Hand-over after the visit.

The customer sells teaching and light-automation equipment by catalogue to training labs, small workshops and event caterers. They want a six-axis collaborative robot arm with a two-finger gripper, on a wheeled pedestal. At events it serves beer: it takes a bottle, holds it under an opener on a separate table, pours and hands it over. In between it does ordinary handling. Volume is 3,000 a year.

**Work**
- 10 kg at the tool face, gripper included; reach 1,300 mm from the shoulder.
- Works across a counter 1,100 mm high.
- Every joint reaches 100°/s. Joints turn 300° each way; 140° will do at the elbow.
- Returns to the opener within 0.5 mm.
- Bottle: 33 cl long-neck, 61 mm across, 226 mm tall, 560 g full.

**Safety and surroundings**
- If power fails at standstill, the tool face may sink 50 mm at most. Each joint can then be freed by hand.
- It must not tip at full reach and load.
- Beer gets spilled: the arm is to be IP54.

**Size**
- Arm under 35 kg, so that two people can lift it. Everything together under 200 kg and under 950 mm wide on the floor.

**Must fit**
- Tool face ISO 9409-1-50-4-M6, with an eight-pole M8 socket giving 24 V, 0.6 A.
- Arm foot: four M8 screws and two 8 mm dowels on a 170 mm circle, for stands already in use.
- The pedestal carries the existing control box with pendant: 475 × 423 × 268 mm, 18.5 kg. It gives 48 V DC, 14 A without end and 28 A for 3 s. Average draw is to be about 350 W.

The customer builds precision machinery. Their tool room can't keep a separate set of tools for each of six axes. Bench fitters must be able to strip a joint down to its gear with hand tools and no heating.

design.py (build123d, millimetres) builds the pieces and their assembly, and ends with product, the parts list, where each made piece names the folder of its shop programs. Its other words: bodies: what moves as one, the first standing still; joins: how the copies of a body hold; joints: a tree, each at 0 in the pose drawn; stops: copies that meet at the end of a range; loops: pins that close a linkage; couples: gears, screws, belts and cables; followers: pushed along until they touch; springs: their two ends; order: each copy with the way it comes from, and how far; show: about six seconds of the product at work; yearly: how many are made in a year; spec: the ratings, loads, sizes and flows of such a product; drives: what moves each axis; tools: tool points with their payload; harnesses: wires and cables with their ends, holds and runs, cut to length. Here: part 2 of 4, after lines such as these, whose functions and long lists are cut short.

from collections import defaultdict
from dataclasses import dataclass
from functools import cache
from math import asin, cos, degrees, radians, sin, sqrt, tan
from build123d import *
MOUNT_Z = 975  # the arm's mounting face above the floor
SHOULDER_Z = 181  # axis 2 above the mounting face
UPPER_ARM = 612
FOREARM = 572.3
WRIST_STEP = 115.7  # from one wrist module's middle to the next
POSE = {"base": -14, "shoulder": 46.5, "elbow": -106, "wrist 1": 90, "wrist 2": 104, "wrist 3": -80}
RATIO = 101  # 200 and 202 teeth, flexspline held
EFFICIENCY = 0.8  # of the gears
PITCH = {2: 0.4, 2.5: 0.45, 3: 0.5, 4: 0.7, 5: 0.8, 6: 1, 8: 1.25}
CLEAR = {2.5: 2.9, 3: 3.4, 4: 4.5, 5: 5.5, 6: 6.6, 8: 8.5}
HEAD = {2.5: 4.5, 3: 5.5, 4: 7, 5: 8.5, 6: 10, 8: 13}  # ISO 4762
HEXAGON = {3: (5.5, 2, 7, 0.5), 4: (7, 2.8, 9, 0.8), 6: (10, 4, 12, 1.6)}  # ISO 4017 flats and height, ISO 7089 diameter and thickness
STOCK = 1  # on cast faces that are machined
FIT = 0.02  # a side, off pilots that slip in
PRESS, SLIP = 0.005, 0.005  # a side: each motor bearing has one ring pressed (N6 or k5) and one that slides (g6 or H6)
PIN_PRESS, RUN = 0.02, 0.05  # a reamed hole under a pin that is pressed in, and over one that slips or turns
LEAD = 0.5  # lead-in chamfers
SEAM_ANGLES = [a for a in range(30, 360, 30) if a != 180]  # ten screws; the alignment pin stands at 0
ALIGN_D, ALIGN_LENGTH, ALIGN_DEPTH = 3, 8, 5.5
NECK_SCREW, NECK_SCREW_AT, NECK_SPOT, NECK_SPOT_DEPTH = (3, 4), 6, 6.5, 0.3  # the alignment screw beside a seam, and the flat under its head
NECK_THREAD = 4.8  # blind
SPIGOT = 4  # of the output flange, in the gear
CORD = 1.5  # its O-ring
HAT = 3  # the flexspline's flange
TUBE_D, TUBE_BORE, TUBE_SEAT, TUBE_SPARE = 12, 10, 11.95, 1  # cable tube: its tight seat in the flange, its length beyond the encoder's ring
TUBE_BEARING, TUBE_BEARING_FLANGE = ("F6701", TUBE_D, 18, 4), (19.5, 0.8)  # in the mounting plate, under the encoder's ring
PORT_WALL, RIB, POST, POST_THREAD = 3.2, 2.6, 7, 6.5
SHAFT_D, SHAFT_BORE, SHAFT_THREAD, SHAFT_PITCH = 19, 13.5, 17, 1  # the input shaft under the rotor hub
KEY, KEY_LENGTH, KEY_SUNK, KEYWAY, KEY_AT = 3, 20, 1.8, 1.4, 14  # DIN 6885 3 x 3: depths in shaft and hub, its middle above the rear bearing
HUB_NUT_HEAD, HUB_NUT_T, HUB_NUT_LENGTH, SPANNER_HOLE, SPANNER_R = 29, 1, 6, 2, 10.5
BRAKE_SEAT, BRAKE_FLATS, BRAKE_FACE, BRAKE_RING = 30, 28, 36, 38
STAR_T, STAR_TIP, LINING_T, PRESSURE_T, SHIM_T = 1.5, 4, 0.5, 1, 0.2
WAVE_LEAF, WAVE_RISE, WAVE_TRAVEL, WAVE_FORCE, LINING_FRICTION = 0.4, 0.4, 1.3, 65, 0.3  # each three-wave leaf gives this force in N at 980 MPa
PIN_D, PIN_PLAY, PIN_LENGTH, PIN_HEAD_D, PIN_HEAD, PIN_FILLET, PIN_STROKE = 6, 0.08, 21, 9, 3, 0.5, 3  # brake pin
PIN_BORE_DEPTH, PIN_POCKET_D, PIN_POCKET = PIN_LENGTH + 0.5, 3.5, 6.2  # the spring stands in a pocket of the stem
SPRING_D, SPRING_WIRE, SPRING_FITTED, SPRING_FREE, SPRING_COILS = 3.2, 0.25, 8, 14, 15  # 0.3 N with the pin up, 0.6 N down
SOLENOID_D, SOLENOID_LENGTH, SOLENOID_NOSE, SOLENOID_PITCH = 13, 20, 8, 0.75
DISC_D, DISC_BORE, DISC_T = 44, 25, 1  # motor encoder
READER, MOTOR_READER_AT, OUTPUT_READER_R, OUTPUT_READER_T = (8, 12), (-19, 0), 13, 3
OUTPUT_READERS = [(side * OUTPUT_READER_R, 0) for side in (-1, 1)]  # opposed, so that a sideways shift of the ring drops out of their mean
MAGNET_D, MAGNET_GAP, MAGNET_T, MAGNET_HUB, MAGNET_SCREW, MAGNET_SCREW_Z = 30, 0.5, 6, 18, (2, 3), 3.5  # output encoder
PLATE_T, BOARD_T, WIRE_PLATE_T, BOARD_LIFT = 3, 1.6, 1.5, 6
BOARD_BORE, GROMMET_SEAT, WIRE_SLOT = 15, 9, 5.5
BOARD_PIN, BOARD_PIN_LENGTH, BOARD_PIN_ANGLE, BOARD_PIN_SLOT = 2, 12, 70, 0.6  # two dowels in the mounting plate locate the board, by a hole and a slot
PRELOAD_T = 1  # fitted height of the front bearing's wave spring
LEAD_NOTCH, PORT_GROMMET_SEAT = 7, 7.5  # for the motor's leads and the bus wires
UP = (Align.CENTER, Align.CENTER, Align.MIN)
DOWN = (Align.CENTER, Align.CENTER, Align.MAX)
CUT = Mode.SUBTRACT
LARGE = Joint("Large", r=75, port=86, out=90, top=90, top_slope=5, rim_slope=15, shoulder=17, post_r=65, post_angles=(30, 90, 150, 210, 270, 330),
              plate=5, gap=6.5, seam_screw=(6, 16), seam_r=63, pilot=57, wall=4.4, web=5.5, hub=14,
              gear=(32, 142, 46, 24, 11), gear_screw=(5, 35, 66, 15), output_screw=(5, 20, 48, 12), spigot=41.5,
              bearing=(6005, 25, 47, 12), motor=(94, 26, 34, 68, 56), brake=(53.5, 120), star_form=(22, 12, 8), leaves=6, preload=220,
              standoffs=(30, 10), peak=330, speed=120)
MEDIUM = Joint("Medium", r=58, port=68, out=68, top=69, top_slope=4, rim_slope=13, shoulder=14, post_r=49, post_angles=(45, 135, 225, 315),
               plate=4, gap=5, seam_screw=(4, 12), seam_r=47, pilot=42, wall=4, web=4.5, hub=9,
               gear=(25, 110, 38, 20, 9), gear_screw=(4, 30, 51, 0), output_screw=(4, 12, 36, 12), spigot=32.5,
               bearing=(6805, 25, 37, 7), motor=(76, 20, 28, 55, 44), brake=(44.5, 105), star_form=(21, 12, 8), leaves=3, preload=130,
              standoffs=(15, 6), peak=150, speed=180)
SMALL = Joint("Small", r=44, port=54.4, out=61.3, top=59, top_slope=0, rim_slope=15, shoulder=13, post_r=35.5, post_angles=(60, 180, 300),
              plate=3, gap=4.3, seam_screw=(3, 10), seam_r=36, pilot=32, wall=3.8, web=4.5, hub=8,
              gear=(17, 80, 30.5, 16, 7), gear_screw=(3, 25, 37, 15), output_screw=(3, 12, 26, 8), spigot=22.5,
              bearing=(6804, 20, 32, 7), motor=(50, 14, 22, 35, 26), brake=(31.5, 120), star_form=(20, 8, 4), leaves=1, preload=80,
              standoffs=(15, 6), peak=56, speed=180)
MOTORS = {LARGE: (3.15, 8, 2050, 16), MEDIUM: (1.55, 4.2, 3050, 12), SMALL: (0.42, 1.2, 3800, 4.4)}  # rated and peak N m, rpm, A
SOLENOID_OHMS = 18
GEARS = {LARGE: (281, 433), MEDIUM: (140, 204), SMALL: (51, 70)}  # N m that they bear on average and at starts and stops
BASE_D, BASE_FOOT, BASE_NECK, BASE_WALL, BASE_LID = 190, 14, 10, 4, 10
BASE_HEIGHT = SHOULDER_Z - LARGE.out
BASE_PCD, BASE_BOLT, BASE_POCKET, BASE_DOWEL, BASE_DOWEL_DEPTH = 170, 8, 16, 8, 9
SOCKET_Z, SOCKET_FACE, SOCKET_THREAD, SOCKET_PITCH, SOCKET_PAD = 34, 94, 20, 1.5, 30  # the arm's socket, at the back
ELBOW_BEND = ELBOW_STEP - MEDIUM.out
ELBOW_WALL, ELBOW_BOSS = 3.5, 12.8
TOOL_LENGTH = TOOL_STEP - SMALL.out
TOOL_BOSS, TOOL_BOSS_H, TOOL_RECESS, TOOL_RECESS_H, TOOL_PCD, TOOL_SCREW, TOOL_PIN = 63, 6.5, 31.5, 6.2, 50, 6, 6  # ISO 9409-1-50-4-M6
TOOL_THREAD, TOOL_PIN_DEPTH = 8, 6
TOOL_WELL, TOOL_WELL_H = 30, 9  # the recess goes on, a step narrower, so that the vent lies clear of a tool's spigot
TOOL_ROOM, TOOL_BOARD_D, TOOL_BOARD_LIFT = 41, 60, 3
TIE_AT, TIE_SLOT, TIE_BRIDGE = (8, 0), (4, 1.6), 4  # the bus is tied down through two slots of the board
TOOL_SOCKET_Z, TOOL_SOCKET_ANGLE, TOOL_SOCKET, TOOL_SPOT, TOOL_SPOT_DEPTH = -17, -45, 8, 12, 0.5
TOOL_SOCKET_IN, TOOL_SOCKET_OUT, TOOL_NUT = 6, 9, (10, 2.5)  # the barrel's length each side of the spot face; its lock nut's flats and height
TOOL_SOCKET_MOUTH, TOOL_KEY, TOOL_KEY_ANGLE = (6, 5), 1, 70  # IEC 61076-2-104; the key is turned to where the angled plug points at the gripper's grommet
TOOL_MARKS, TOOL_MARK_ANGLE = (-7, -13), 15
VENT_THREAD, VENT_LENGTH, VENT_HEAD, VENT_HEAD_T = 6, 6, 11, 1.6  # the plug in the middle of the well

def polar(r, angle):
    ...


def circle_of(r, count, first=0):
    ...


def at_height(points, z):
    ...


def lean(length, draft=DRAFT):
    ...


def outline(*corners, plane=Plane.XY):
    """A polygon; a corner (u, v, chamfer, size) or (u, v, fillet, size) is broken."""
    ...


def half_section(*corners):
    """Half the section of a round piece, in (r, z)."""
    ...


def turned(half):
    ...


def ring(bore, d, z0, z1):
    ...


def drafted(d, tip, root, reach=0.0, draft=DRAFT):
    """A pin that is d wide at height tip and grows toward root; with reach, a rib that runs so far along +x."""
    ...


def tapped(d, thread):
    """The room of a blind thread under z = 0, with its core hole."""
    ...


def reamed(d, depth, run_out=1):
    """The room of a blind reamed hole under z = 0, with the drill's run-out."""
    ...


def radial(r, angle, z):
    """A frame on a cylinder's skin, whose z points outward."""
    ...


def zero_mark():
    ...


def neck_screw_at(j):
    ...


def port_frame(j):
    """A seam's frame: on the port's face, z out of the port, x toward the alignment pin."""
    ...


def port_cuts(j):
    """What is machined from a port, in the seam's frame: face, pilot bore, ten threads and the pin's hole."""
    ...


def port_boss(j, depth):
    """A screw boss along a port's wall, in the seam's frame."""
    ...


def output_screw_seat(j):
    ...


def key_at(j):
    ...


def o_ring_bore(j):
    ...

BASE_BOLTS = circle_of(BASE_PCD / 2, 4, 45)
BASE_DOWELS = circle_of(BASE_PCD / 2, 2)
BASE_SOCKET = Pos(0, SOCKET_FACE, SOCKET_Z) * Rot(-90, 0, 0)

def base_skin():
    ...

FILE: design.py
@cache
def base_room():
    foot, neck, lid = BASE_D / 2 - BASE_WALL, LARGE.rim - BASE_WALL, BASE_HEIGHT - BASE_LID
    with BuildPart() as room:
        revolve(half_section((0, -STOCK), (foot, -STOCK), (foot - 0.5, BASE_FOOT - 1), (neck, lid - 2), (neck - 0.2, lid + 4, fillet, 1.5), (LARGE.pilot - 3, lid + 4), (LARGE.pilot - 3.3, BASE_HEIGHT + STOCK), (0, BASE_HEIGHT + STOCK)), Axis.Z)
        with PolarLocations(BASE_PCD / 2, 4, 45):
            add(drafted(BASE_POCKET + 2 * BASE_WALL, -1, lid, reach=15), mode=CUT)
        with PolarLocations(BASE_PCD / 2, 2):
            add(drafted(BASE_DOWEL + 6, -1, lid, reach=15), mode=CUT)
        with Locations(*[Rot(0, 0, a) * Pos(LARGE.seam_r, 0, 0) for a in (0, *SEAM_ANGLES)]):
            add(drafted(11, lid - 8, BASE_HEIGHT, reach=15), mode=CUT)
    return room.part


def make_base():
    with BuildPart() as base:
        add(base_skin())
        add(base_room(), mode=CUT)
        split(bisect_by=Plane.XY, keep=Keep.TOP)
        with Locations((0, 0, BASE_HEIGHT)):
            add(port_cuts(LARGE), mode=CUT)
        with Locations(*BASE_BOLTS):
            Cylinder(CLEAR[BASE_BOLT] / 2, 2 * BASE_FOOT + 2, mode=CUT)
        with Locations(*[Location((x, y, 0), (180, 0, 0)) for x, y in BASE_DOWELS]):
            add(reamed(BASE_DOWEL + RUN, BASE_DOWEL_DEPTH), mode=CUT)
        with Locations(BASE_SOCKET):
            Cylinder(SOCKET_THREAD / 2, 36, mode=CUT)
            Cylinder(SOCKET_THREAD / 2 + 3, 5, align=UP, mode=CUT)  # spot face
    return base.part


# ---------------------------------------------------------------- elbow piece; z = 0 is its face on the elbow joint, the forearm leaves along +x
ELBOW_PORTS = [Location(), Pos(MEDIUM.port, 0, -ELBOW_BEND) * Rot(0, 90, 0) * Rot(0, 0, 180)]


def elbow_body(r, beyond):
    with BuildPart() as bend:
        with BuildLine(Plane.XZ):
            FilletPolyline((0, beyond), (0, -ELBOW_BEND), (MEDIUM.port + beyond, -ELBOW_BEND), radius=ELBOW_BEND)
        with BuildSketch(Plane.XY.offset(beyond)):
            Circle(r)
        sweep()
    return bend.part


def elbow_skin():
    return elbow_body(MEDIUM.rim, STOCK)


@cache
def elbow_room():
    """The sand core's shape, round the screw bosses at both ends."""
    with BuildPart() as room:
        add(elbow_body(MEDIUM.rim - ELBOW_WALL, STOCK))
        with Locations(*[port * Rot(0, 0, a) for port in ELBOW_PORTS for a in SEAM_ANGLES]):
            add(port_boss(MEDIUM, ELBOW_BOSS), mode=CUT)
        with Locations(*ELBOW_PORTS):
            add(port_boss(MEDIUM, ALIGN_DEPTH + 3), mode=CUT)
    return room.part


def make_elbow_piece():
    with BuildPart() as elbow:
        add(elbow_skin())
        add(elbow_room(), mode=CUT)
        with Locations(*ELBOW_PORTS):
            add(port_cuts(MEDIUM), mode=CUT)
    return elbow.part


# ---------------------------------------------------------------- tool flange; z = 0 is its face on wrist 3
TOOL_FACE = Pos(0, 0, -TOOL_LENGTH) * Rot(180, 0, 0)
TOOL_HOLES = circle_of(TOOL_PCD / 2, 4, 45)
TOOL_PIN_AT = (0, TOOL_PCD / 2)
TOOL_BOARD_SCREWS, TOOL_BOARD_HOLES = (circle_of(24, 2, first) for first in (0, -TOOL_SOCKET_ANGLE))  # in the flange and in the board
TOOL_SOCKET_AT = radial(SMALL.rim - TOOL_SPOT_DEPTH, TOOL_SOCKET_ANGLE, TOOL_SOCKET_Z)
TOOL_NECK_SCREW_AT = radial(SMALL.rim - NECK_SPOT_DEPTH, TOOL_SOCKET_ANGLE, -NECK_SCREW_AT)
TOOL_MARKS_AT = [radial(SMALL.rim, TOOL_MARK_ANGLE, z) for z in TOOL_MARKS]


def tool_flange_section():
    face, step = -TOOL_LENGTH, TOOL_BOSS_H - TOOL_LENGTH
    return half_section((0, face + TOOL_WELL_H), (TOOL_WELL / 2, face + TOOL_WELL_H), (TOOL_WELL / 2, face + TOOL_RECESS_H), (TOOL_RECESS / 2, face + TOOL_RECESS_H),
                        (TOOL_RECESS / 2, face, chamfer, LEAD), (TOOL_BOSS / 2, face, chamfer, LEAD), (TOOL_BOSS / 2, step),
                        (SMALL.rim, step, chamfer, 2), (SMALL.rim, 0, chamfer, 0.3), (SMALL.pilot, 0, chamfer, LEAD), (SMALL.pilot, -TOOL_ROOM), (0, -TOOL_ROOM))


def make_tool_flange():
    with BuildPart() as flange:
        revolve(tool_flange_section(), Axis.Z)
        add(port_cuts(SMALL), mode=CUT)
        with Locations(*at_height(TOOL_BOARD_SCREWS, -TOOL_ROOM)):
            add(tapped(3, POST_THREAD), mode=CUT)
        with Locations(TOOL_FACE):
            with Locations(*TOOL_HOLES):
                add(tapped(TOOL_SCREW, TOOL_THREAD), mode=CUT)
            with Locations(TOOL_PIN_AT):
                add(reamed(TOOL_PIN, TOOL_PIN_DEPTH), mode=CUT)
        with Locations(TOOL_SOCKET_AT):
            Cylinder(TOOL_SOCKET / 2, 24, mode=CUT)
            Cylinder(TOOL_SPOT / 2, 3, align=UP, mode=CUT)  # spot face
        with Locations(TOOL_NECK_SCREW_AT):
            Cylinder(NECK_SPOT / 2, 3, align=UP, mode=CUT)
            add(tapped(NECK_SCREW[0], NECK_THREAD), mode=CUT)
        with Locations(*TOOL_MARKS_AT):
            add(zero_mark(), mode=CUT)
        Hole(VENT_THREAD / 2)
    return flange.part


def make_tool_board():
    with BuildPart() as board:
        Cylinder(TOOL_BOARD_D / 2, BOARD_T, align=UP)
        with Locations(*TOOL_BOARD_HOLES):
            Hole(1.6)
        with BuildSketch():
            with Locations(TIE_AT):
                with GridLocations(0, TIE_BRIDGE + TIE_SLOT[1], 1, 2):
                    SlotOverall(*TIE_SLOT)
        extrude(amount=BOARD_T, mode=CUT)
    return board.part


def make_vent_plug():
    with BuildPart() as plug:
        revolve(half_section((0, -VENT_LENGTH), (VENT_THREAD / 2, -VENT_LENGTH), (VENT_THREAD / 2, 0), (VENT_HEAD / 2, 0), (VENT_HEAD / 2, VENT_HEAD_T, fillet, 1), (0, VENT_HEAD_T)), Axis.Z)
        with BuildSketch(Plane.XY.offset(VENT_HEAD_T)):
            RegularPolygon(1.5, 6, major_radius=False)
        extrude(amount=-3, mode=CUT)
    return plug.part


def keyed_mouth(play=0.0):
    """The tool socket's mouth, with its key toward +x."""
    d, depth = TOOL_SOCKET_MOUTH
    with BuildPart() as mouth:
        with BuildSketch(Plane.XY.offset(TOOL_SOCKET_OUT)):
            Circle(d / 2 - play)
            with Locations((d / 2, 0)):
                Rectangle(2 * (TOOL_KEY + play), TOOL_KEY + 2 * play, mode=CUT)
        extrude(amount=play - depth)
    return mouth.part


def make_tool_socket():
    """A barrel threaded from end to end, with no shoulder: it is turned until its key lies right, and locked by its nut. Without its pins"""
    with BuildPart() as socket:
        with Locations((0, 0, TOOL_SOCKET_OUT)):
            Cylinder(TOOL_SOCKET / 2, TOOL_SOCKET_IN + TOOL_SOCKET_OUT, align=DOWN)
        add(keyed_mouth(), mode=CUT)
    return socket.part


def make_socket_nut():
    with BuildPart() as nut:
        with BuildSketch():
            RegularPolygon(TOOL_NUT[0] / 2, 6, major_radius=False)
            Circle(TOOL_SOCKET / 2, mode=CUT)
        extrude(amount=TOOL_NUT[1])
    return nut.part


# ---------------------------------------------------------------- standard parts
def make_cap_screw(d, length):
    with BuildPart() as screw:
        revolve(half_section((0, -length), (d / 2, -length), (d / 2, 0), (HEAD[d] / 2, 0), (HEAD[d] / 2, d), (0, d)), Axis.Z)
        with BuildSketch(Plane.XY.offset(d)):
            RegularPolygon(0.4 * d, 6, major_radius=False)
        extrude(amount=-d / 2, mode=CUT)
    return screw.part


def make_button_screw(d, length):
    """ISO 7380."""
    head, height = 0.95 * d, 0.55 * d
    with BuildPart() as screw:
        revolve(half_section((0, -length), (d / 2, -length), (d / 2, 0), (head, 0), (head, 0.1 * d), (0.75 * head, 0.7 * height), (0.45 * head, height), (0, height)), Axis.Z)
        with BuildSketch(Plane.XY.offset(height)):
            RegularPolygon((d + 1) / 4, 6, major_radius=False)
        extrude(amount=-d / 3, mode=CUT)
    return screw.part


def make_set_screw(d, length):
    """ISO 4026, with a flat point."""
    return turned(half_section((0, -length), (d / 2, -length, chamfer, d / 4), (d / 2, 0), (0, 0)))


def make_shoulder_screw(d, length, size, tip, head, height):
    with BuildPart() as screw:
        revolve(half_section((0, -length - tip), (size / 2, -length - tip), (size / 2, -length), (d / 2 - FIT / 2, -length, chamfer, 0.3), (d / 2 - FIT / 2, 0), (head / 2, 0), (head / 2, height), (0, height)), Axis.Z)
        with BuildSketch(Plane.XY.offset(height)):
            RegularPolygon(1.25, 6, major_radius=False)
        extrude(amount=-2, mode=CUT)
    return screw.part


def make_seam_screw(j):
    d, length = j.seam_screw
    flats, height, washer, thick = HEXAGON[d]
    with BuildPart() as screw:
        revolve(half_section((0, thick - length), (d / 2, thick - length), (d / 2, 0), (washer / 2, 0), (washer / 2, thick), (0, thick)), Axis.Z)
        with BuildSketch(Plane.XY.offset(thick)):
            RegularPolygon(flats / 2, 6, major_radius=False)
        extrude(amount=height)
    return screw.part


def make_dowel(d, length):
    return turned(half_section((0, 0), (d / 2, 0, chamfer, 0.3), (d / 2, length, chamfer, 0.3), (0, length)))


def standoff_thread(length):
    return min(length - 2, 6)


def make_standoff(length, stud):
    with BuildPart() as standoff:
        with BuildSketch():
            RegularPolygon(2.75, 6, major_radius=False)
        extrude(amount=length)
        Cylinder(1.5, stud, align=DOWN)
        with Locations((0, 0, length)):
            Cylinder(1.5, standoff_thread(length), align=DOWN, mode=CUT)
    return standoff.part


def make_spacer():
    return ring(3.2, 6, 0, TOOL_BOARD_LIFT)


def make_panel_socket(thread, deep, flats, barrel, height):
    """A round panel socket; z = 0 is the face under its hexagon."""
    with BuildPart() as socket:
        with BuildSketch():
            RegularPolygon(flats / 2, 6, major_radius=False)
        extrude(amount=height / 4)
        with Locations((0, 0, 1)):
            Cylinder(thread / 2, deep + 1, align=DOWN)
        Cylinder(barrel / 2, height, align=UP)
    return socket.part


# ---------------------------------------------------------------- gripper; flat pieces lie in (across, along), from the tool face
ADAPTER_D, ADAPTER_T, ADAPTER_SPIGOT, ADAPTER_GRIP = 71, 13, 4, 5.5
BREATHER_W, BREATHER_DEPTH = 4, 1.5  # the arm's vent breathes through this groove in the adapter's back
BREATHER_ENDS = [(0, -r) for r in (TOOL_RECESS / 2 - 1, TOOL_BOSS / 2 + 0.5)]  # from inside the spigot to beyond the flange's boss
TONGUE, TONGUE_END = (46, 19.94), 28
SHELL_HALF, SHELL_WALL, SHELL_EDGE, SHELL_DRAFT = 21, 2.5, 4, 2
SHELL_SIDE = [(30, 14, 5), (30, 96, 25), (40, 112, 12), (40, 128, 10), (18, 148, 12)]  # across, along, corner radius
SHELL_OPEN = 106  # from here on the side walls stand open for the links
SHELL_SCREWS, MOUNT_SCREWS = ([(side * x, y) for side in (1, -1)] for x, y in ((19, 94), (16, 22)))
MOUNT_SCREW, MOUNT_SEAT = (5, 30, 4, 8, 8, 3.5), 3  # shoulder and its length, thread and its length, head and its height; reamed depth in the back shell
SHELL_BOSS, MOUNT_BOSS, SHELL_SCREW_SEAT = 10, 12, 16.5
SHELL_GAP = 0.1  # the rims stand back on a bead of silicone, so that the screws clamp tongue and bridge
SHELL_PLAY, SHELL_STOCK = 0.3, 0.5  # beside the links, the tongue and the bridge; on the bosses, which are spot-faced
BRIDGE, BRIDGE_AT = (48, 20, 8), 90  # carries the drive, and with the shells' cross walls keeps splashes from motor and board
DRIVE_D, DRIVE_LENGTH, DRIVE_PILOT, DRIVE_HOLES, SPINDLE_D, SPINDLE_LENGTH = 22, 52, 12, 17, 6, 41
OUTER_PIVOT, INNER_PIVOT, LINK = (27, 120), (11, 138), 80
LINK_SHUT, LINK_OPEN = 7.4, 60  # degrees from straight ahead; shut, the jaws' tips meet
LEVER, LEVER_ANGLE = 16, 220  # on the outer link
CHEEK_T, CHEEK_W, CHEEK_EYE, PIVOT_D, LEVER_PIN_D, CORE_PIN_D = 3, 10, 12, 5, 4, 3
CORE, CORE_AT, CORE_PINS = (11, 46, 14), 39, (24, 54)
FINGER_T, FINGER_FACE, FINGER_TIP, FINGER_REACH = 13.6, -1, 7, 55
JAW_W, JAW_FLOOR, JAW_LENGTH, JAW_WEB, JAW_WALL, JAW_LAND, JAW_V, JAW_AT = 59, 26, 40, 5, 3.5, 1.5, 45, 40  # a vee so steep that the bottle slides home on its pads
JAW_SCREWS = (-7, 7)
PAD, PAD_AT = (38, 16, 2), 30.5  # on each flank, this far from where the flanks would meet
NUT = (36, 10, 13)
GRIPPER_BOARD, GRIPPER_BOARD_AT, GRIPPER_BOARD_Z, GRIPPER_BOARD_PITCH = (15, 56), (19.2, 59), 9, 48
GRIPPER_BOARD_SOCKETS = {"cable": (0, -16.5), "motor": (0, 16.8)}
CABLE_ENTRY, CABLE_SEAT, CABLE_D = (33, 9), 7, 4.5  # along, and from the parting
BOTTLE_D, BOTTLE_HEIGHT, BOTTLE_GRIP = 61, 226, 45  # a 33 cl long-neck, held this far above its foot
JAW_APEX = JAW_WEB - lean(JAW_FLOOR / 2, JAW_V)
LINK_ANGLE = degrees(asin(((BOTTLE_D / 2 + PAD[2] - 0.2) / cos(radians(JAW_V)) + JAW_APEX - FINGER_FACE - INNER_PIVOT[0]) / LINK))
LINK_HALF = CORE[2] / 2 + CHEEK_T
FINGER_PIN = (OUTER_PIVOT[0] - INNER_PIVOT[0], OUTER_PIVOT[1] - INNER_PIVOT[1])
PIVOTS = [(side * x, y) for side in (1, -1) for x, y in (OUTER_PIVOT, INNER_PIVOT)]
GRIPPER_BOARD_HOLES = [(GRIPPER_BOARD_AT[0], GRIPPER_BOARD_AT[1] + side * GRIPPER_BOARD_PITCH / 2) for side in (1, -1)]
NUT_SLOT = OUTER_PIVOT[0] - LEVER - 0.5


def nut_place(angle):
    return OUTER_PIVOT[1] + polar(LEVER, LEVER_ANGLE - angle)[1]


def adapter_section(end=ADAPTER_T):
    """With end beyond the disc: the stub from which the tongue is milled."""
    spigot, stub = TOOL_RECESS / 2 - FIT, [(26, ADAPTER_T), (26, end)] if end > ADAPTER_T else []
    return half_section((0, -ADAPTER_SPIGOT), (spigot, -ADAPTER_SPIGOT, chamfer, LEAD), (spigot, 0), (ADAPTER_D / 2, 0, chamfer, 1), (ADAPTER_D / 2, ADAPTER_T, chamfer, 2), *stub, (0, end))


def make_gripper_adapter():
    """Its back is ISO 9409-1-50-4-M6."""
    with BuildPart() as adapter:
        revolve(adapter_section(), Axis.Z)
        with BuildSketch():
            RectangleRounded(*TONGUE, 3)
        extrude(amount=TONGUE_END)
        chamfer(adapter.faces().sort_by(Axis.Z)[-1].edges(), LEAD)
        with Locations(*at_height(TOOL_HOLES, ADAPTER_T)):
            CounterBoreHole(CLEAR[TOOL_SCREW] / 2, 5.5, ADAPTER_T - ADAPTER_GRIP)
        with Locations(Location((*TOOL_PIN_AT, 0), (180, 0, 0))):
            add(reamed(TOOL_PIN - PIN_PRESS, TOOL_PIN_DEPTH + 1), mode=CUT)
        with Locations(*[Location((x, 0, z), (90, 0, 0)) for x, z in MOUNT_SCREWS]):
            Hole(MOUNT_SCREW[0] / 2)
        with BuildSketch(Plane.XY.offset(BREATHER_DEPTH)):
            SlotCenterPoint((Vector(BREATHER_ENDS[0]) + Vector(BREATHER_ENDS[1])) / 2, BREATHER_ENDS[1], BREATHER_W)
        extrude(amount=-BREATHER_DEPTH - ADAPTER_SPIGOT, mode=CUT)
    return adapter.part


def shell_body(inset, edge):
    corners = [(x, y, fillet, r) for x, y, r in SHELL_SIDE] + [(-x, y, fillet, r) for x, y, r in reversed(SHELL_SIDE)]
    with BuildPart() as body:
        with BuildSketch(Plane.XY.offset(SHELL_GAP)):
            add(outline(*corners))
            if inset:
                offset(amount=-inset)
        extrude(amount=SHELL_HALF - SHELL_GAP - inset, taper=SHELL_DRAFT)
        fillet(body.faces().sort_by(Axis.Z)[-1].edges(), edge)
    return body.part


@cache
def shell_skin():
    return shell_body(0, SHELL_EDGE)


def shell_bosses():
    """Places, diameter, and the height of the machined face."""
    return [(MOUNT_SCREWS, MOUNT_BOSS, BRIDGE[1] / 2), (SHELL_SCREWS, SHELL_BOSS, BRIDGE[1] / 2), (PIVOTS, SHELL_BOSS, LINK_HALF + SHELL_PLAY)]


def shell_cross_wall():
    width = 2 * SHELL_SIDE[2][0]
    with BuildPart() as wall:
        with Locations((-width / 2, SHELL_SCREWS[0][1])):
            add(drafted(1.6, 0, SHELL_HALF, reach=width, draft=2))
        with BuildSketch():
            with Locations((0, SHELL_SCREWS[0][1])):
                Rectangle(BRIDGE[0] + 1.4, 10)
        extrude(amount=BRIDGE[1] / 2 + SHELL_PLAY, taper=2, mode=CUT)
    return wall.part


@cache
def shell_room(back, stock=0.0):
    """The hollow, with its openings for the tongue and the links, round the bosses and the cross wall."""
    with BuildPart() as room:
        add(shell_body(SHELL_WALL, SHELL_EDGE - SHELL_WALL))
        with BuildSketch():
            with Locations((0, SHELL_OPEN + 30)):
                Rectangle(100, 60)
        extrude(amount=LINK_HALF + 2 * SHELL_PLAY, taper=3)
        with BuildSketch():
            with Locations((0, SHELL_SIDE[0][1])):
                Rectangle(TONGUE[0] + 1.6, 10)
        extrude(amount=BRIDGE[1] / 2 + SHELL_PLAY, taper=3)
        for places, d, face in shell_bosses():
            with Locations(*places):
                add(drafted(d - 2 * lean(stock, 2), face - stock, SHELL_HALF, draft=2), mode=CUT)
        add(shell_cross_wall(), mode=CUT)
        if back:
            with Locations(*GRIPPER_BOARD_HOLES):
                add(drafted(6.5, GRIPPER_BOARD_Z, SHELL_HALF, draft=2), mode=CUT)
    return room.part


def make_gripper_shell(back):
    with BuildPart() as shell:
        add(shell_skin())
        add(shell_room(back), mode=CUT)
        with Locations(*PIVOTS):
            Hole((PIVOT_D - PIN_PRESS if back else PIVOT_D + RUN) / 2)
        with Locations(*at_height(SHELL_SCREWS, SHELL_HALF)):
            Hole(2) if back else CounterBoreHole(CLEAR[4] / 2, HEAD[4] / 2 + 0.25, SHELL_HALF - SHELL_SCREW_SEAT)
        d, _, size, _, head, height = MOUNT_SCREW
        with Locations(*at_height(MOUNT_SCREWS, SHELL_HALF)):
            Hole(size / 2) if back else CounterBoreHole(d / 2, head / 2 + 0.25, height)
        if back:
            with Locations(*at_height(MOUNT_SCREWS, BRIDGE[1] / 2)):
                Cylinder(d / 2, MOUNT_SEAT, align=UP, mode=CUT)
                Cylinder(d / 2 - 0.1, MOUNT_SEAT + 0.5, align=UP, mode=CUT)
            with Locations(*[Location((x, y, GRIPPER_BOARD_Z), (180, 0, 0)) for x, y in GRIPPER_BOARD_HOLES]):
                add(tapped(3, 6), mode=CUT)
            with Locations(Location((-SHELL_SIDE[0][0], *CABLE_ENTRY), (0, 90, 0))):
                Cylinder(CABLE_SEAT / 2, 10, mode=CUT)
    return shell.part


def make_drive_bridge():
    with BuildPart() as bridge:
        Box(*BRIDGE, align=UP)
        Hole(DRIVE_PILOT / 2)
        with GridLocations(DRIVE_HOLES, 0, 2, 1):
            Hole(CLEAR[2.5] / 2)
        with Locations(*[Location((x, 0, z - BRIDGE_AT), (90, 0, 0)) for x, z in SHELL_SCREWS]):
            Hole(CLEAR[4] / 2)
    return bridge.part


def make_spindle_motor():
    with BuildPart() as motor:
        revolve(half_section((0, -DRIVE_LENGTH), (DRIVE_D / 2, -DRIVE_LENGTH, chamfer, 1), (DRIVE_D / 2, 0), (DRIVE_PILOT / 2 - FIT, 0), (DRIVE_PILOT / 2 - FIT, 3), (SPINDLE_D / 2 + RUN, 3), (SPINDLE_D / 2 + RUN, -10), (0, -10)), Axis.Z)
        with GridLocations(DRIVE_HOLES, 0, 2, 1):
            Cylinder(1.25, 5, align=DOWN, mode=CUT)
    return motor.part


def make_spindle():
    return turned(half_section((0, -10), (SPINDLE_D / 2, -10), (SPINDLE_D / 2, SPINDLE_LENGTH, chamfer, LEAD), (0, SPINDLE_LENGTH)))


def make_drive_nut():
    """A yoke: the levers' pins run in the slots at its ends."""
    with BuildPart() as nut:
        Box(*NUT)
        with BuildSketch():
            with GridLocations(2 * NUT_SLOT + NUT[0], 0, 2, 1):
                SlotCenterToCenter(NUT[0], LEVER_PIN_D + RUN)
        extrude(amount=NUT[2], both=True, mode=CUT)
        with Locations(Rot(90, 0, 0)):
            Hole(SPINDLE_D / 2)
    return nut.part


def cheek_pins(lever):
    return [((0, LINK), PIVOT_D), *[((0, y), CORE_PIN_D) for y in CORE_PINS], *[(polar(LEVER, LEVER_ANGLE), LEVER_PIN_D)] * lever]


def cheek_holes(lever):
    """Place and diameter of each reamed hole."""
    return [((0, 0), PIVOT_D + RUN), *[(place, d - PIN_PRESS) for place, d in cheek_pins(lever)]]


def make_link_cheek(lever):
    with BuildPart() as cheek:
        with BuildSketch():
            with Locations((0, 0), (0, LINK)):
                Circle(CHEEK_EYE / 2)
            with Locations((0, LINK / 2)):
                Rectangle(CHEEK_W, LINK)
            if lever:
                with Locations(polar(LEVER / 2, LEVER_ANGLE)):
                    SlotCenterToCenter(LEVER, CHEEK_W, rotation=LEVER_ANGLE)
        extrude(amount=CHEEK_T)
        for place, d in cheek_holes(lever):
            with Locations(place):
                Hole(d / 2)
    return cheek.part


def make_link_core():
    with BuildPart() as core:
        with Locations((0, CORE_AT)):
            Box(*CORE)
        with Locations(*[(0, y) for y in CORE_PINS]):
            Hole(CORE_PIN_D / 2 + RUN)
    return core.part


def make_finger():
    """Its origin is the inner link's pin."""
    x, y = FINGER_PIN
    with BuildPart() as finger:
        extrude(outline((-6, -2, fillet, 5), (x - 1, y - 8, fillet, 5), (x + 8, y - 1, fillet, 5), (FINGER_FACE + FINGER_TIP, 26, fillet, 12), (FINGER_FACE + FINGER_TIP, FINGER_REACH, fillet, 4),
                        (FINGER_FACE, FINGER_REACH), (FINGER_FACE, 16, fillet, 12)), FINGER_T / 2, both=True)
        with Locations((0, 0), FINGER_PIN):
            Hole((PIVOT_D + RUN) / 2)
        with Locations(*[Location((0, JAW_AT + along, 0), (0, 90, 0)) for along in JAW_SCREWS]):
            Hole(CLEAR[4] / 2)
    return finger.part


def jaw_corners():
    """Its back lies on x = 0, the vee opens toward +x."""
    flank, behind = JAW_W / 2 - JAW_LAND, JAW_APEX - JAW_WALL / cos(radians(JAW_V))
    tip = JAW_APEX + lean(flank, JAW_V)
    half = [(JAW_WEB, JAW_FLOOR / 2), (tip, flank), (tip, JAW_W / 2), (behind + lean(JAW_W / 2, JAW_V), JAW_W / 2), (0, lean(behind, 90 - JAW_V))]
    return half + [(x, -y) for x, y in reversed(half)]


def make_jaw():
    with BuildPart() as jaw:
        extrude(outline(*jaw_corners()), JAW_LENGTH / 2, both=True)
        with Locations(*[Location((0, along, 0), (0, 90, 0)) for along in JAW_SCREWS]):
            Hole(2)
    return jaw.part


def make_finger_pad():
    with BuildPart() as pad:
        with BuildSketch():
            RectangleRounded(*PAD[:2], 2)
        extrude(amount=PAD[2])
    return pad.part


def make_gripper_board():
    with BuildPart() as board:
        with BuildSketch():
            RectangleRounded(*GRIPPER_BOARD, 1.5)
        extrude(amount=BOARD_T)
        with GridLocations(0, GRIPPER_BOARD_PITCH, 1, 2):
            Hole(1.6)
    return board.part


def make_tool_plug():
    """A moulded, angled M8 plug; its cable leaves along +x."""
    with BuildPart() as plug:
        revolve(half_section((4, 3), (5, 3), (5, 19, fillet, 2), (0, 19), (0, TOOL_SOCKET_OUT), (4, TOOL_SOCKET_OUT)), Axis.Z)
        add(keyed_mouth(0.1))
        with Locations(Location((0, 0, 14), (0, 90, 0))):
            Cone(4, 3, 14, align=UP)
    return plug.part


def make_bottle():
    r, lip = BOTTLE_D / 2, BOTTLE_HEIGHT - 6
    return turned(half_section((0, 0), (r, 0, fillet, 5), (r, 122, fillet, 25), (16, 150, fillet, 25), (12.5, lip), (13.5, lip), (13.5, BOTTLE_HEIGHT, fillet, 1.5), (9, BOTTLE_HEIGHT),
                          (13, 149), (r - 3, 120), (r - 3, 5), (0, 5)))


# ---------------------------------------------------------------- pedestal
CASTOR_H, CASTOR_AT, CASTOR_PLATE, CASTOR_HOLES, CASTOR_PLATE_T, CASTOR_RACE = 82, 335, 73, 58, 4, 70
FLOOR_PLATE, FLOOR_CORNER, FLOOR_T = 820, 85, 15
FLOOR_TOP = CASTOR_H + FLOOR_T
FLOOR_WINDOW = (122, 242)  # the triangles' near and far sides
COLUMN, COLUMN_WALL, COLUMN_CORNER, COLUMN_PLAY = 100, 4, 8, 0.6
GUSSET_T, GUSSET_FOOT, GUSSET_HEAD, GUSSET_RELIEF = 12, 255, 150, 90
SHELF, SHELF_CORNER, SHELF_T, SHELF_TOP, SHELF_SLOT, SHELF_SLOT_AT = 540, 95, 10, 490, (60, 200), 200
SEAT, SEAT_T, VENT = 200, 15, 30
COLUMN_LENGTH = MOUNT_Z - SEAT_T - FLOOR_TOP
CASTORS = [(x * CASTOR_AT, y * CASTOR_AT) for x in (-1, 1) for y in (-1, 1)]
CASTOR_SCREWS = [(x + u * CASTOR_HOLES / 2, y + v * CASTOR_HOLES / 2) for x, y in CASTORS for u in (-1, 1) for v in (-1, 1)]


def octagon(side, corner):
    with BuildSketch() as plate:
        Rectangle(side, side)
        chamfer(plate.vertices(), corner)
        fillet(plate.vertices(), 40)
    return plate.sketch


def make_floor_plate():
    near, far = FLOOR_WINDOW
    with BuildPart() as plate:
        extrude(octagon(FLOOR_PLATE, FLOOR_CORNER), FLOOR_T)
        with BuildSketch():
            with PolarLocations(0, 4):
                add(outline((near, near, fillet, 8), (far, near, fillet, 8), (near, far, fillet, 8)))
        extrude(amount=FLOOR_T, mode=CUT)
        Hole(VENT / 2)  # drains the column
        with Locations(*CASTOR_SCREWS):
            Hole(3)
    return plate.part

def make_column():
    with BuildPart() as column:
        with BuildSketch():
            RectangleRounded(COLUMN, COLUMN, COLUMN_CORNER)
            offset(amount=-COLUMN_WALL, mode=CUT)
        extrude(amount=COLUMN_LENGTH)
    return column.part


def make_gusset():
    height = SHELF_TOP - SHELF_T - FLOOR_TOP
    with BuildPart() as gusset:
        extrude(outline((COLUMN / 2, 0), (GUSSET_FOOT, 0), (GUSSET_HEAD, height), (COLUMN / 2, height)), GUSSET_T)
        with Locations((COLUMN / 2, 0)):
            Hole(GUSSET_RELIEF)
    return gusset.part


def make_shelf():
    with BuildPart() as shelf:
        extrude(octagon(SHELF, SHELF_CORNER), SHELF_T)
        with BuildSketch():
            RectangleRounded(COLUMN + 2 * COLUMN_PLAY, COLUMN + 2 * COLUMN_PLAY, COLUMN_CORNER)  # it slides down the column and is welded to the gussets
            with PolarLocations(SHELF_SLOT_AT, 4):
                RectangleRounded(*SHELF_SLOT, 15)
        extrude(amount=SHELF_T, mode=CUT)
        with Locations(*BOX_SCREWS, EARTH_AT):
            Hole(3)
    return shelf.part


def make_arm_seat():
    with BuildPart() as seat:
        with BuildSketch():
            RectangleRounded(SEAT, SEAT, 10)
        extrude(amount=SEAT_T)
        with Locations(*BASE_BOLTS):
            Hole(BASE_BOLT / 2)
        with Locations(*BASE_DOWELS):
            Hole((BASE_DOWEL - PIN_PRESS) / 2)
    return seat.part


def make_castor_body():
    with BuildPart() as body:
        with BuildSketch(Plane.XY.offset(CASTOR_H)):
            RectangleRounded(CASTOR_PLATE, CASTOR_PLATE, 7)
            with GridLocations(CASTOR_HOLES, CASTOR_HOLES, 2, 2):
                Circle(3.3, mode=CUT)
        extrude(amount=-CASTOR_PLATE_T)
        with Locations((0, 0, CASTOR_RACE)):
            Cylinder(28, CASTOR_H - CASTOR_RACE, align=UP)
        extrude(outline((-42, 16, fillet, 6), (44, 14, fillet, 12), (40, 52, fillet, 15), (22, CASTOR_RACE), (-22, CASTOR_RACE), (-42, 56, fillet, 12), plane=Plane.XZ), 23, both=True)
        with Locations(Location((28, 0, 25.5), (90, 0, 0))):
            Cylinder(27, 26, mode=CUT)
            Cylinder(4, 50)  # axle
        with Locations((-19, 0, 49)):
            Box(37, 60, 11, mode=CUT)  # window of the thumb wheel
            Cylinder(6, 40, align=DOWN, mode=CUT)
    return body.part


def make_castor_wheel():
    with BuildPart() as wheel:
        with Locations(Location((28, 0, 25.5), (90, 0, 0))):
            add(turned(half_section((4.1, -12.5), (25, -12.5, fillet, 3), (25, 12.5, fillet, 3), (4.1, 12.5))))
    return wheel.part


def make_castor_foot():
    """The pad, wound down to the floor, and its thumb wheel."""
    with BuildPart() as foot:
        with Locations((-19, 0, 0)):
            add(turned(half_section((0, 0), (20, 0), (20, 9, chamfer, 3), (6, 9), (6, 43.5), (18, 43.5), (18, 54.5), (0, 54.5))))
    return foot.part


# ---------------------------------------------------------------- control box and pendant: a cabinet of its own, so its inside is left out
BOX, BOX_X, BOX_HEIGHT, DOOR = (226, 475, 308), -165, 423, 28
BOX_TOP = SHELF_TOP + BOX_HEIGHT
BOX_FOOT, BOX_FRONT, BOX_BACK = BOX_TOP - BOX[2], BOX_X - BOX[0] / 2, BOX_X + BOX[0] / 2
LEG, LEG_Y, LEG_T = (190, 45), 150, 5
BOX_SCREWS = [(BOX_X + x * 45, y * (LEG_Y - 8)) for x in (-1, 1) for y in (-1, 1)]
EARTH_AT = (-90, 70)  # the pedestal's earth screw, under the box
GRILLE, HANDLE, ARM_PLUG = 146, (166, 52, 18), (21, 55)
PENDANT, PENDANT_Z, SCREEN, SCREEN_Z, BUTTONS_Z = (42, 345, 248), 754, (274, 172), 744, 855
DOOR_SEAM, DOOR_SLOT, DOOR_HINGE = 5, (9, 130), (9, 20)
DOOR_EDGE = (BOX_FRONT + DOOR + DOOR_SEAM / 2, 4 - BOX[1] / 2)
DOOR_HINGES = [Pos(*DOOR_EDGE, z) for z in (BOX_FOOT, BOX_TOP - DOOR_HINGE[1])]
PENDANT_BACK, PENDANT_CORNER, PENDANT_GRIPS, GRIP_PITCH = 10, 22, (70, -48), 22
STOP_AT, POWER_AT, STOP_COLLAR = -35, 22, (42, 1.5)


def make_control_box():
    with BuildPart() as box:
        with Locations((BOX_X, 0, BOX_FOOT)):
            Box(*BOX, align=UP)
        fillet(box.edges(), 3)
        with BuildSketch(Plane.YZ.offset(BOX_FRONT + DOOR)):  # the door's seam
            with Locations((0, BOX_FOOT + BOX[2] / 2)):
                Rectangle(BOX[1] + 2, BOX[2] + 2)
                Rectangle(BOX[1] - 16, BOX[2] - 16, mode=CUT)
        extrude(amount=DOOR_SEAM, mode=CUT)
        with Locations((*DOOR_EDGE, BOX_FOOT + BOX[2] / 2)):
            Box(DOOR_SLOT[0], 24, DOOR_SLOT[1], mode=CUT)
        with Locations(*DOOR_HINGES):
            Cylinder(DOOR_HINGE[0] / 2, DOOR_HINGE[1], align=UP, mode=CUT)
        for side in (-1, 1):
            with BuildSketch(Plane.XZ.offset(side * LEG_Y)):
                with Locations((BOX_X, (SHELF_TOP + BOX_FOOT) / 2)):
                    Rectangle(LEG[0], BOX_FOOT - SHELF_TOP)
                    RectangleRounded(LEG[0] - 30, BOX_FOOT - SHELF_TOP - 2 * LEG_T, 8, mode=CUT)
            extrude(amount=LEG[1] / 2, both=True)
        with Locations(*at_height(BOX_SCREWS, SHELF_TOP)):
            Cylinder(3.3, 4 * LEG_T, mode=CUT)
    return box.part


def make_door_hinge():
    r, length = DOOR_HINGE[0] / 2, DOOR_HINGE[1]
    return turned(half_section((0, 0), (r, 0, chamfer, 1), (r, length, chamfer, 1), (0, length)))


def make_filter_grille():
    with BuildPart() as grille:
        Box(GRILLE, GRILLE, 7, align=UP)
        chamfer(grille.faces().sort_by(Axis.Z)[-1].edges(), 3)
        with Locations((0, 0, 7)):
            with GridLocations(0, 11, 1, 11):
                Box(GRILLE - 22, 6, 10, mode=CUT)
    return grille.part


def make_box_handle():
    width, height, bar = HANDLE
    with BuildPart() as handle:
        with BuildSketch(Plane.YZ):
            RectangleRounded(width, 2 * height, 24)
            RectangleRounded(width - 2 * bar, 2 * height - 1.5 * bar, 10, mode=CUT)
            split(bisect_by=Plane.XZ, keep=Keep.BOTTOM)
        extrude(amount=bar / 2, both=True)
    return handle.part


def make_pendant_back():
    """The pendant lies in (across, up), with its back on z = 0."""
    with BuildPart() as back:
        with BuildSketch():
            RectangleRounded(PENDANT[1] - 2, PENDANT[2] - 2, PENDANT_CORNER - 1)
        extrude(amount=PENDANT_BACK)
        fillet(back.faces().sort_by(Axis.Z)[0].edges(), 4)
    return back.part


def make_pendant():
    thick, width, height = PENDANT
    with BuildPart() as pendant:
        with BuildSketch(Plane.XY.offset(PENDANT_BACK)):
            RectangleRounded(width, height, PENDANT_CORNER)
        extrude(amount=thick - PENDANT_BACK)
        fillet(pendant.faces().sort_by(Axis.Z)[-1].edges(), 8)
        with Locations((0, SCREEN_Z - PENDANT_Z, thick)):
            Box(*SCREEN, 6, mode=CUT)
        with Locations(*[(0, up) for up in PENDANT_GRIPS]):  # grooves for the fingers
            with GridLocations(width + 1, GRIP_PITCH, 2, 3):
                Hole(2)
    return pendant.part


def make_screen():
    with BuildPart() as screen:
        Box(*SCREEN, 2, align=UP)
    return screen.part


def make_arm_plug():
    """M17; z = 0 is the face that its socket stands on."""
    r, length = ARM_PLUG[0] / 2, ARM_PLUG[1]
    return turned(half_section((8.5, 8), (r, 8, chamfer, 1), (r, 24), (r - 1.5, 24), (r - 1.5, length - 12), (6, length), (0, length), (0, 18), (8.5, 18)))


def make_stop_button():
    with BuildPart() as button:
        revolve(half_section((0, 0), (13, 0), (13, 12), (19, 12), (19, 24, fillet, 6), (0, 24)), Axis.Z)
        with PolarLocations(20, 18):
            Cylinder(2, 17, align=UP, mode=CUT)  # flutes, for twisting it free
    return button.part


def make_stop_collar():
    return ring(26, STOP_COLLAR[0], 0, STOP_COLLAR[1])


def make_power_button():
    return turned(half_section((0, 0), (11, 0), (11, 3, chamfer, 1), (8.5, 3), (8.5, 2), (8, 2), (8, 2.7), (0, 2.7)))


# ================================================================ where the copies stand
PIECES, PLACES, BODIES = {}, defaultdict(list), defaultdict(list)
JOINS, JOINTS, STOPS, LOOPS, COUPLES, FOLLOWERS, SPRINGS, DRIVES, ORDER = [], [], [], [], [], [], [], [], []
GREY, BLUE, STAND, BRIGHT = "#7b7c82 paint", "#a3cdea plastic", "#6a7080 paint", "#d2d4d8 anodised aluminium"
CHILL_CAST, DIE_CAST, WROUGHT, SHEET, STEEL = "aluminium A356", "aluminium A380", "aluminium 6061-T6", "aluminium 5052-H32", "mild steel S235"
FLIP = Rot(180, 0, 0)


def point(frame, x=0.0, y=0.0, z=0.0):
    return [round(v, 4) for v in (frame * Pos(x, y, z)).position]


def way(frame, x=0.0, y=0.0, z=0.0):
    return [round(v, 7) for v in ((frame * Pos(x, y, z)).position - frame.position).normalized()]


def made(name, material, finish, **more):
    PIECES[name] = {"folder": name.lower().replace(" ", "_"), "material": material, "finish": finish, **more}
    return name


def bought(name, what, **more):
    PIECES[name] = {"bought": what, **more}
    return name


def thread(male, d, start, end, pitch=None):
    return {"male": male, "d": d, "pitch": pitch or PITCH[d], "from": list(start), "to": list(end)}


def coupling(male):
    return thread(male, 17, (0, 0, 8), (0, 0, 18), 1)


def cap_screw(d, length):
    """All screws and standoffs go in with medium thread-locker, except those that bear on the caps' ABS."""
    return bought(f"Screw M{d}x{length}", f"ISO4762 M{d}x{length}")


def alignment_screw():
    return bought("Alignment screw", "ISO4762 M{}x{}".format(*NECK_SCREW), finish="stainless steel")


def dowel(d, length):
    return bought(f"Pin {d}x{length}", f"ISO2338 {d}x{length}")


def standoff(length, stud=6):
    return bought(f"Standoff {length} on {stud}", f"nickel-plated hexagon spacer M3, {length} long, with a stud of {stud}", material="brass", finish="nickel",
                  threads=[thread(True, 3, (0, 0, 0), (0, 0, -stud)), thread(False, 3, (0, 0, length), (0, 0, length - standoff_thread(length)))])


def grommet_for(kind, bore, seat):
    return bought(f"{kind} grommet {bore}", f"slit rubber grommet, bore {bore}, for a hole of {seat}", material="rubber", finish="black rubber")


def put(name, body, place):
    PLACES[name].append(place)
    BODIES[body].append(f"{name}-{len(PLACES[name])}")
    return BODIES[body][-1]


def put_all(name, body, frame, points, z=0.0, turn=Location()):
    return [put(name, body, frame * Pos(x, y, z) * turn) for x, y in points]


def step(what, direction=None, travel=150, **more):
    return {"put": [what] if isinstance(what, str) else list(what), **({"from": direction, "travel": travel} if direction else {}), **more}


def group(name, *steps):
    return {"group": name, "steps": list(steps)}


def steps_of(name):
    """The steps of a group that is built aside, or without a name those of the whole."""
    return next((g["steps"] for g in ORDER if name and g.get("group") == name), ORDER)


def hinge(name, on, moves, frame, sense=1, **more):
    JOINTS.append({"name": name, "type": "hinge", "on": on, "moves": moves, "at": point(frame), "axis": way(frame, z=sense), **more})


# ---------------------------------------------------------------- the chain of frames
BASE = Pos(0, 0, MOUNT_Z)
J1 = BASE * Pos(0, 0, SHOULDER_Z) * Rot(0, 0, POSE["base"])
J2 = J1 * port_frame(LARGE) * Rot(0, 0, -90 - POSE["shoulder"]) * Pos(0, 0, LARGE.out)
J3 = J2 * Pos(UPPER_ARM, 0, 0) * Rot(0, 0, 180)
ELBOW = J3 * Pos(0, 0, -MEDIUM.out) * Rot(0, 0, 180 - POSE["elbow"])
J4 = ELBOW * Pos(FOREARM, 0, -ELBOW_BEND) * Rot(0, 180, 0)
J5 = J4 * Pos(0, 0, -WRIST_STEP) * Rot(0, 0, POSE["wrist 1"]) * Rot(0, -90, 0)
J6 = J5 * Pos(0, 0, -WRIST_STEP) * Rot(0, 0, POSE["wrist 2"]) * Rot(0, -90, 0)
TOOL = J6 * Pos(0, 0, -SMALL.out) * Rot(0, 0, POSE["wrist 3"])
TOOL_BOARD = TOOL * Pos(0, 0, TOOL_BOARD_LIFT - TOOL_ROOM) * Rot(0, 0, TOOL_SOCKET_ANGLE)
HAND = TOOL * TOOL_FACE
PALM = HAND * Rot(90, 0, 0)  # across, along, and toward the bottle's neck
LINKS = ["pedestal", "shoulder link", "upper arm", "forearm", "wrist 1 link", "wrist 2 link", "tool"]
# Outer ring, flexspline, circular spline, rollers, wave generator, stator, windings, rotor
GRAMS = {LARGE: (1130, 290, 1060, 60, 480, 500, 150, 230), MEDIUM: (590, 145, 470, 30, 280, 265, 80, 135), SMALL: (225, 65, 240, 15, 140, 87, 25, 49)}
BEARING_GRAMS = {6005: 80, 6805: 22, 6804: 18, "F6701": 3.4}
GROMMET_BORES = dict(zip(POSE, ((4, 4), (4, 4), (3, 4), (2.5, 3), (2.5, 2.5), (2.5, 2.5))))  # at shaft and port: a little under the bundle that each grips


def fit_module(axis, j, frame, body, flange_frame, output):
    """One joint module, built aside: its housing is on body, its output flange on the body output. Gives the copies that the wiring needs."""
    size, rotor_body, star_body, pin_body = j.name, f"{axis} rotor", f"{axis} brake star", f"{axis} brake pin"
    rear, front, level = way(frame, z=1), way(frame, z=-1), lambda z, at=(0, 0): frame * Pos(*at, z)
    turning, grams = flange_frame * Pos(0, 0, j.out), GRAMS[j]
    gear = f"strain wave reducer, hat unit {j.gear[0]} with crossed roller bearing and hollow shaft, {RATIO} to 1, {GEARS[j][0]} N m, peak {GEARS[j][1]} N m"
    motor = "frameless torque motor {} x {}, bore {}, 48 V, {} N m, peak {} N m, {} rpm, {} A".format(*j.motor[:2], j.motor[4], *MOTORS[j])
    solenoid_name = f"tubular push solenoid 13 x 20, {SOLENOID_OHMS} ohms: 2 N closed at 6 V, continuous duty; 1.4 N at a stroke of 3 at 12 V, quarter duty"
    optical, magnetic = "reflective optical encoder kit, disc 44, 1024 lines", "absolute magnetic encoder kit, ring 30 on a set-screw hub, 19 bit"
    d = j.output_screw[0]

    housing = put(made(f"{size} housing", CHILL_CAST, GREY), body, frame)
    neck_screw = put(alignment_screw(), body, frame * neck_screw_at(j))
    outer = put(bought(f"{size} gear outer ring", gear, material="bearing steel", finish="bright steel", grams=grams[0]), body, frame)
    flexspline = put(bought(f"{size} flexspline", gear, material="alloy steel", finish="grey steel", grams=grams[1]), body, frame)
    spline = put(bought(f"{size} circular spline", gear, material="alloy steel", finish="bright steel", grams=grams[2],
                        threads=[thread(False, d, (*p, j.gear_face), (*p, j.gear_face + 2.4 * d)) for p in j.output_holes]), output, turning)
    rollers = put(bought(f"{size} crossed rollers", gear, material="bearing steel", finish="chrome", grams=grams[3]), body, frame)
    shaft = put(bought(f"{size} wave generator", gear, material="alloy steel", finish="bright steel", grams=grams[4],
                       threads=[thread(True, SHAFT_THREAD, (0, 0, j.nut_floor - 1.5), (0, 0, j.disc + DISC_T), SHAFT_PITCH)]), rotor_body, frame)
    gear_screws = put_all(cap_screw(*j.gear_screw[:2]), body, frame, j.gear_holes, j.seat - HAT - j.gear[3], FLIP)
    stator = put(bought(f"{size} stator", motor, material="laminated silicon steel", finish="steel", grams=grams[5]), body, level(j.stack))
    windings = put(bought(f"{size} windings", motor, material="copper, potted", finish="copper", grams=grams[6]), body, level(j.stack))
    rotor = put(bought(f"{size} rotor", motor, material="steel ring with neodymium magnets", finish="nickel", grams=grams[7]), rotor_body, level(j.stack))
    bearings = [[put(bought(f"Bearing {j.bearing[0]} {part} ring", f"ball bearing {j.bearing[0]}-2RS, clearance C3", material="bearing steel", finish="bright steel", grams=BEARING_GRAMS[j.bearing[0]] * share),
                     on, level(top - j.bearing[3])) for part, on, share in (("outer", holder, 0.75), ("inner", rotor_body, 0.25))]
                for holder, top in ((body, j.bearing_top), (output, j.gear_face + SPIGOT))]

    flange = put(made(f"{size} output flange", "aluminium 7075-T6", "aluminium"), output, flange_frame)
    tube = put(made(f"{size} cable tube", WROUGHT, "aluminium"), output, level(-j.out - 1))
    o_ring = put(bought(f"{size} gear seal", f"ORING {o_ring_bore(j):g}x{CORD}", material="rubber NBR"), output, flange_frame * Pos(0, 0, j.hub + 1.8))
    preload = put(bought(f"{size} bearing spring", f"wave spring for a bearing of {j.bearing[2]}, 2.5 high when free, {j.preload} N at {PRELOAD_T}", material="spring steel", finish="blackened steel"),
                  output, level(j.gear_face + SPIGOT - j.bearing[3] - PRELOAD_T))
    output_screws = put_all(cap_screw(*j.output_screw[:2]), output, flange_frame, j.output_holes, output_screw_seat(j), FLIP)

    hub = put(made(f"{size} rotor hub", WROUGHT, "dark grey anodised aluminium"), rotor_body, frame)
    star = put(made(f"{size} brake star", "steel C45", "blackened steel"), star_body, level(j.star) * Rot(0, 0, j.brake[1] + 45))
    key = put(bought("Hub key", f"parallel key DIN 6885 A {KEY} x {KEY} x {KEY_LENGTH}", material="steel C45", finish="steel"), rotor_body, frame * key_at(j))
    nut = put(made("Hub nut", "free-cutting steel 11SMnPb30", "blackened steel", threads=[thread(False, SHAFT_THREAD, (0, 0, HUB_NUT_T), (0, 0, -HUB_NUT_LENGTH), SHAFT_PITCH)]), rotor_body, level(j.disc + DISC_T))
    shim = put(bought("Brake shim", f"shim ring 30 x 38 x {SHIM_T}, hardened", material="spring steel", finish="steel"), rotor_body, level(j.brake_seat))  # picked to set the slip
    wave = put(bought(f"{size} brake washer", f"wave spring washer 30.5 x 38, nested {j.leaves} x {WAVE_LEAF}, {j.wave_height + WAVE_TRAVEL:g} high when free, {j.leaves * WAVE_FORCE} N at {j.wave_height:g}",
                      material="spring steel", finish="blackened steel"), rotor_body, level(j.brake_seat + SHIM_T))
    rings = [put(made("Brake pressure ring", "stainless steel 430", "stainless steel"), rotor_body, level(top - PRESSURE_T)) for top in (j.star - LINING_T, j.circlip)]
    linings = [put(bought("Brake friction washer", f"friction washer 30.3 x {BRAKE_FACE} x {LINING_T}, resin-bonded aramid, dry friction {LINING_FRICTION}", material="phenolic laminate", finish="brown plastic"),
                   rotor_body, level(z)) for z in (j.star - LINING_T, j.star + STAR_T)]
    circlip = put(bought("Brake circlip", "shaft circlip DIN 471 30 x 1.5, groove 28.6 x 1.6", material="spring steel", finish="blackened steel", flexible=True), rotor_body, level(j.circlip))
    disc = put(bought("Motor encoder disc", optical, material="aluminium", finish="chrome", grams=3), rotor_body, level(j.disc))
    spring_foot = j.coil_top - PIN_LENGTH + PIN_POCKET - SPRING_FITTED
    spring = put(made("Brake spring", "spring steel", "steel"), body, level(spring_foot, j.pin_at))
    pin = put(made("Brake pin", "steel C45", "steel"), pin_body, level(j.coil_top, j.pin_at))
    solenoid = put(bought("Brake solenoid", solenoid_name, material="steel", finish="zinc steel", grams=14, threads=[thread(True, SOLENOID_NOSE, (0, 0, 0), (0, 0, -PLATE_T), SOLENOID_PITCH)]),
                   body, level(j.deck + PLATE_T, j.pin_at))
    plunger = put(bought("Solenoid plunger", solenoid_name, material="steel", finish="nickel", grams=3), f"{axis} plunger", level(j.deck + PLATE_T, j.pin_at))

    plate = put(made(f"{size} mounting plate", SHEET, "aluminium"), body, level(j.deck))
    steady = [put(bought(f"Bearing {TUBE_BEARING[0]} {part} ring", "flanged ball bearing {}-2RS, {} x {} x {}".format(*TUBE_BEARING), material="bearing steel", finish="bright steel",
                         grams=BEARING_GRAMS[TUBE_BEARING[0]] * share), on, level(j.deck + PLATE_T + TUBE_BEARING_FLANGE[1] - TUBE_BEARING[3]))
              for part, on, share in (("outer", body, 0.75), ("inner", output, 0.25))]
    board_pins = put_all(dowel(BOARD_PIN, BOARD_PIN_LENGTH), body, frame, j.board_pins, j.deck)
    board = put(made(f"{size} drive board", "FR4", "green"), body, level(j.board))
    motor_reader = put(bought("Motor encoder reader", "optical encoder read head, 3.3 V, A B index", material="PBT", finish="brown plastic", grams=2), body, level(j.board, MOTOR_READER_AT))
    output_readers = put_all(bought("Output encoder reader", "magnetic encoder read head, 3.3 V, SPI", material="PBT", finish="black plastic", grams=1), body, frame, OUTPUT_READERS, j.board_top)
    keyed = level(j.magnet) * Rot(0, 0, 150)  # the set screw's key comes in over the low side of the rim
    magnet = put(bought("Output encoder ring", magnetic, material="steel", finish="blackened steel", grams=12,
                        threads=[thread(False, 2, (MAGNET_HUB / 2, 0, MAGNET_SCREW_Z), (TUBE_D / 2, 0, MAGNET_SCREW_Z))]), output, keyed)
    set_screw = put(bought("Set screw M{}x{}".format(*MAGNET_SCREW), "ISO4026 M{}x{}".format(*MAGNET_SCREW)), output, keyed * radial(TUBE_D / 2 - SLIP + MAGNET_SCREW[1], 0, MAGNET_SCREW_Z))
    wire_plate = put(made(f"{size} wire plate", SHEET, "aluminium"), body, level(j.wire_plate))
    grommet = put(grommet_for("Wire", GROMMET_BORES[axis][0], GROMMET_SEAT), body, level(j.wire_plate))
    port_grommet = put(grommet_for("Port", GROMMET_BORES[axis][1], PORT_GROMMET_SEAT), body, level(j.deck, j.bus_at))
    tiers = [put_all(name, body, frame, j.posts, z) for name, z in
             ((standoff(BOARD_LIFT, 8), j.deck + PLATE_T), (standoff(j.standoffs[0], 5), j.board_top), (standoff(j.standoffs[1]), j.wire_plate + WIRE_PLATE_T))]

    JOINS.extend([[stator, housing, "glue"], [rotor, hub, "glue"], [tube, flange, "press"], [bearings[0][0], housing, "press"], [bearings[1][1], shaft, "press"],
                  *[[part, plate, "press"] for part in (steady[0], *board_pins)], *[[reader, board, "solder"] for reader in (motor_reader, *output_readers)]])
    hinge(rotor_body, body, rotor_body, frame, 1 if LINKS.index(output) > LINKS.index(body) else -1)
    hinge(f"{axis} brake slip", rotor_body, star_body, level(j.star), holds_by=[linings[0], star])  # it slips once the pin has caught it
    COUPLES.append({"follows": rotor_body, "drive": axis, "ratio": RATIO, "between": [shaft, spline], "unit": True})
    DRIVES.append({"joint": axis, "by": [stator, rotor], "rated": int(MOTORS[j][0] * RATIO * EFFICIENCY), "peak": j.peak, "speed": j.speed, "brake": True})
    for slide, moves in ((f"{axis} brake", f"{axis} plunger"), (pin_body, pin_body)):
        JOINTS.append({"name": slide, "type": "slide", "on": body, "moves": moves, "at": point(frame, *j.pin_at, j.coil_top), "axis": rear, "range": [0, PIN_STROKE]})
    STOPS.extend([{"joint": pin_body, "at": 0, "between": [pin, housing]}, *[{"joint": f"{axis} brake", "at": end, "between": [plunger, solenoid]} for end in (0, PIN_STROKE)]])
    FOLLOWERS.append({"joint": pin_body, "between": [pin, plunger], "toward": 1})
    SPRINGS.append({"copy": spring, "from": [body, point(frame, *j.pin_at, spring_foot)], "to": [pin_body, point(frame, *j.pin_at, spring_foot + SPRING_FITTED)]})

    ORDER.append(group(
        f"{axis} module",
        step(housing), step(neck_screw, rear), step(bearings[0], front), step([stator, windings], rear),
        group(f"{axis} gear", step([outer, flexspline, spline, rollers, shaft]), step(bearings[1], front)), step(f"@{axis} gear", front), step(gear_screws, front),
        group(f"{axis} flange", step(flange), step(tube, rear), step(o_ring, rear), step(preload, rear)), step(f"@{axis} flange", front), step(output_screws, front),
        step(spring, rear), step(pin, rear), step(key, path=[[2.5 * v for v in way(frame, x=1)], [100 * v for v in rear]]),
        group(f"{axis} hub", step(hub), step(rotor, front), *[step(part, rear) for part in (shim, wave, rings[0], linings[0], star, linings[1], rings[1], circlip)]),
        step(f"@{axis} hub", rear), step(disc, rear), step(nut, rear),
        group(f"{axis} plate", step(plate), step(steady, rear), step(board_pins, rear), step([solenoid, plunger], rear)), step(f"@{axis} plate", rear), step(tiers[0], rear),
        group(f"{axis} board", step(board), step(motor_reader, front), step(output_readers, rear)), step(f"@{axis} board", rear), step(tiers[1], rear),
        step(magnet, rear), step(set_screw, path=[[4 * v for v in way(keyed, x=1)], [100 * v for v in rear]]), step(wire_plate, rear), step(grommet, rear), step(tiers[2], rear)))
    return {"axis": axis, "joint": j, "frame": frame, "body": body, "housing": housing, "windings": windings, "solenoid": solenoid, "port grommet": port_grommet, "board": board, "grommet": grommet,
            "ring": set_screw, "last": tiers[2][0]}
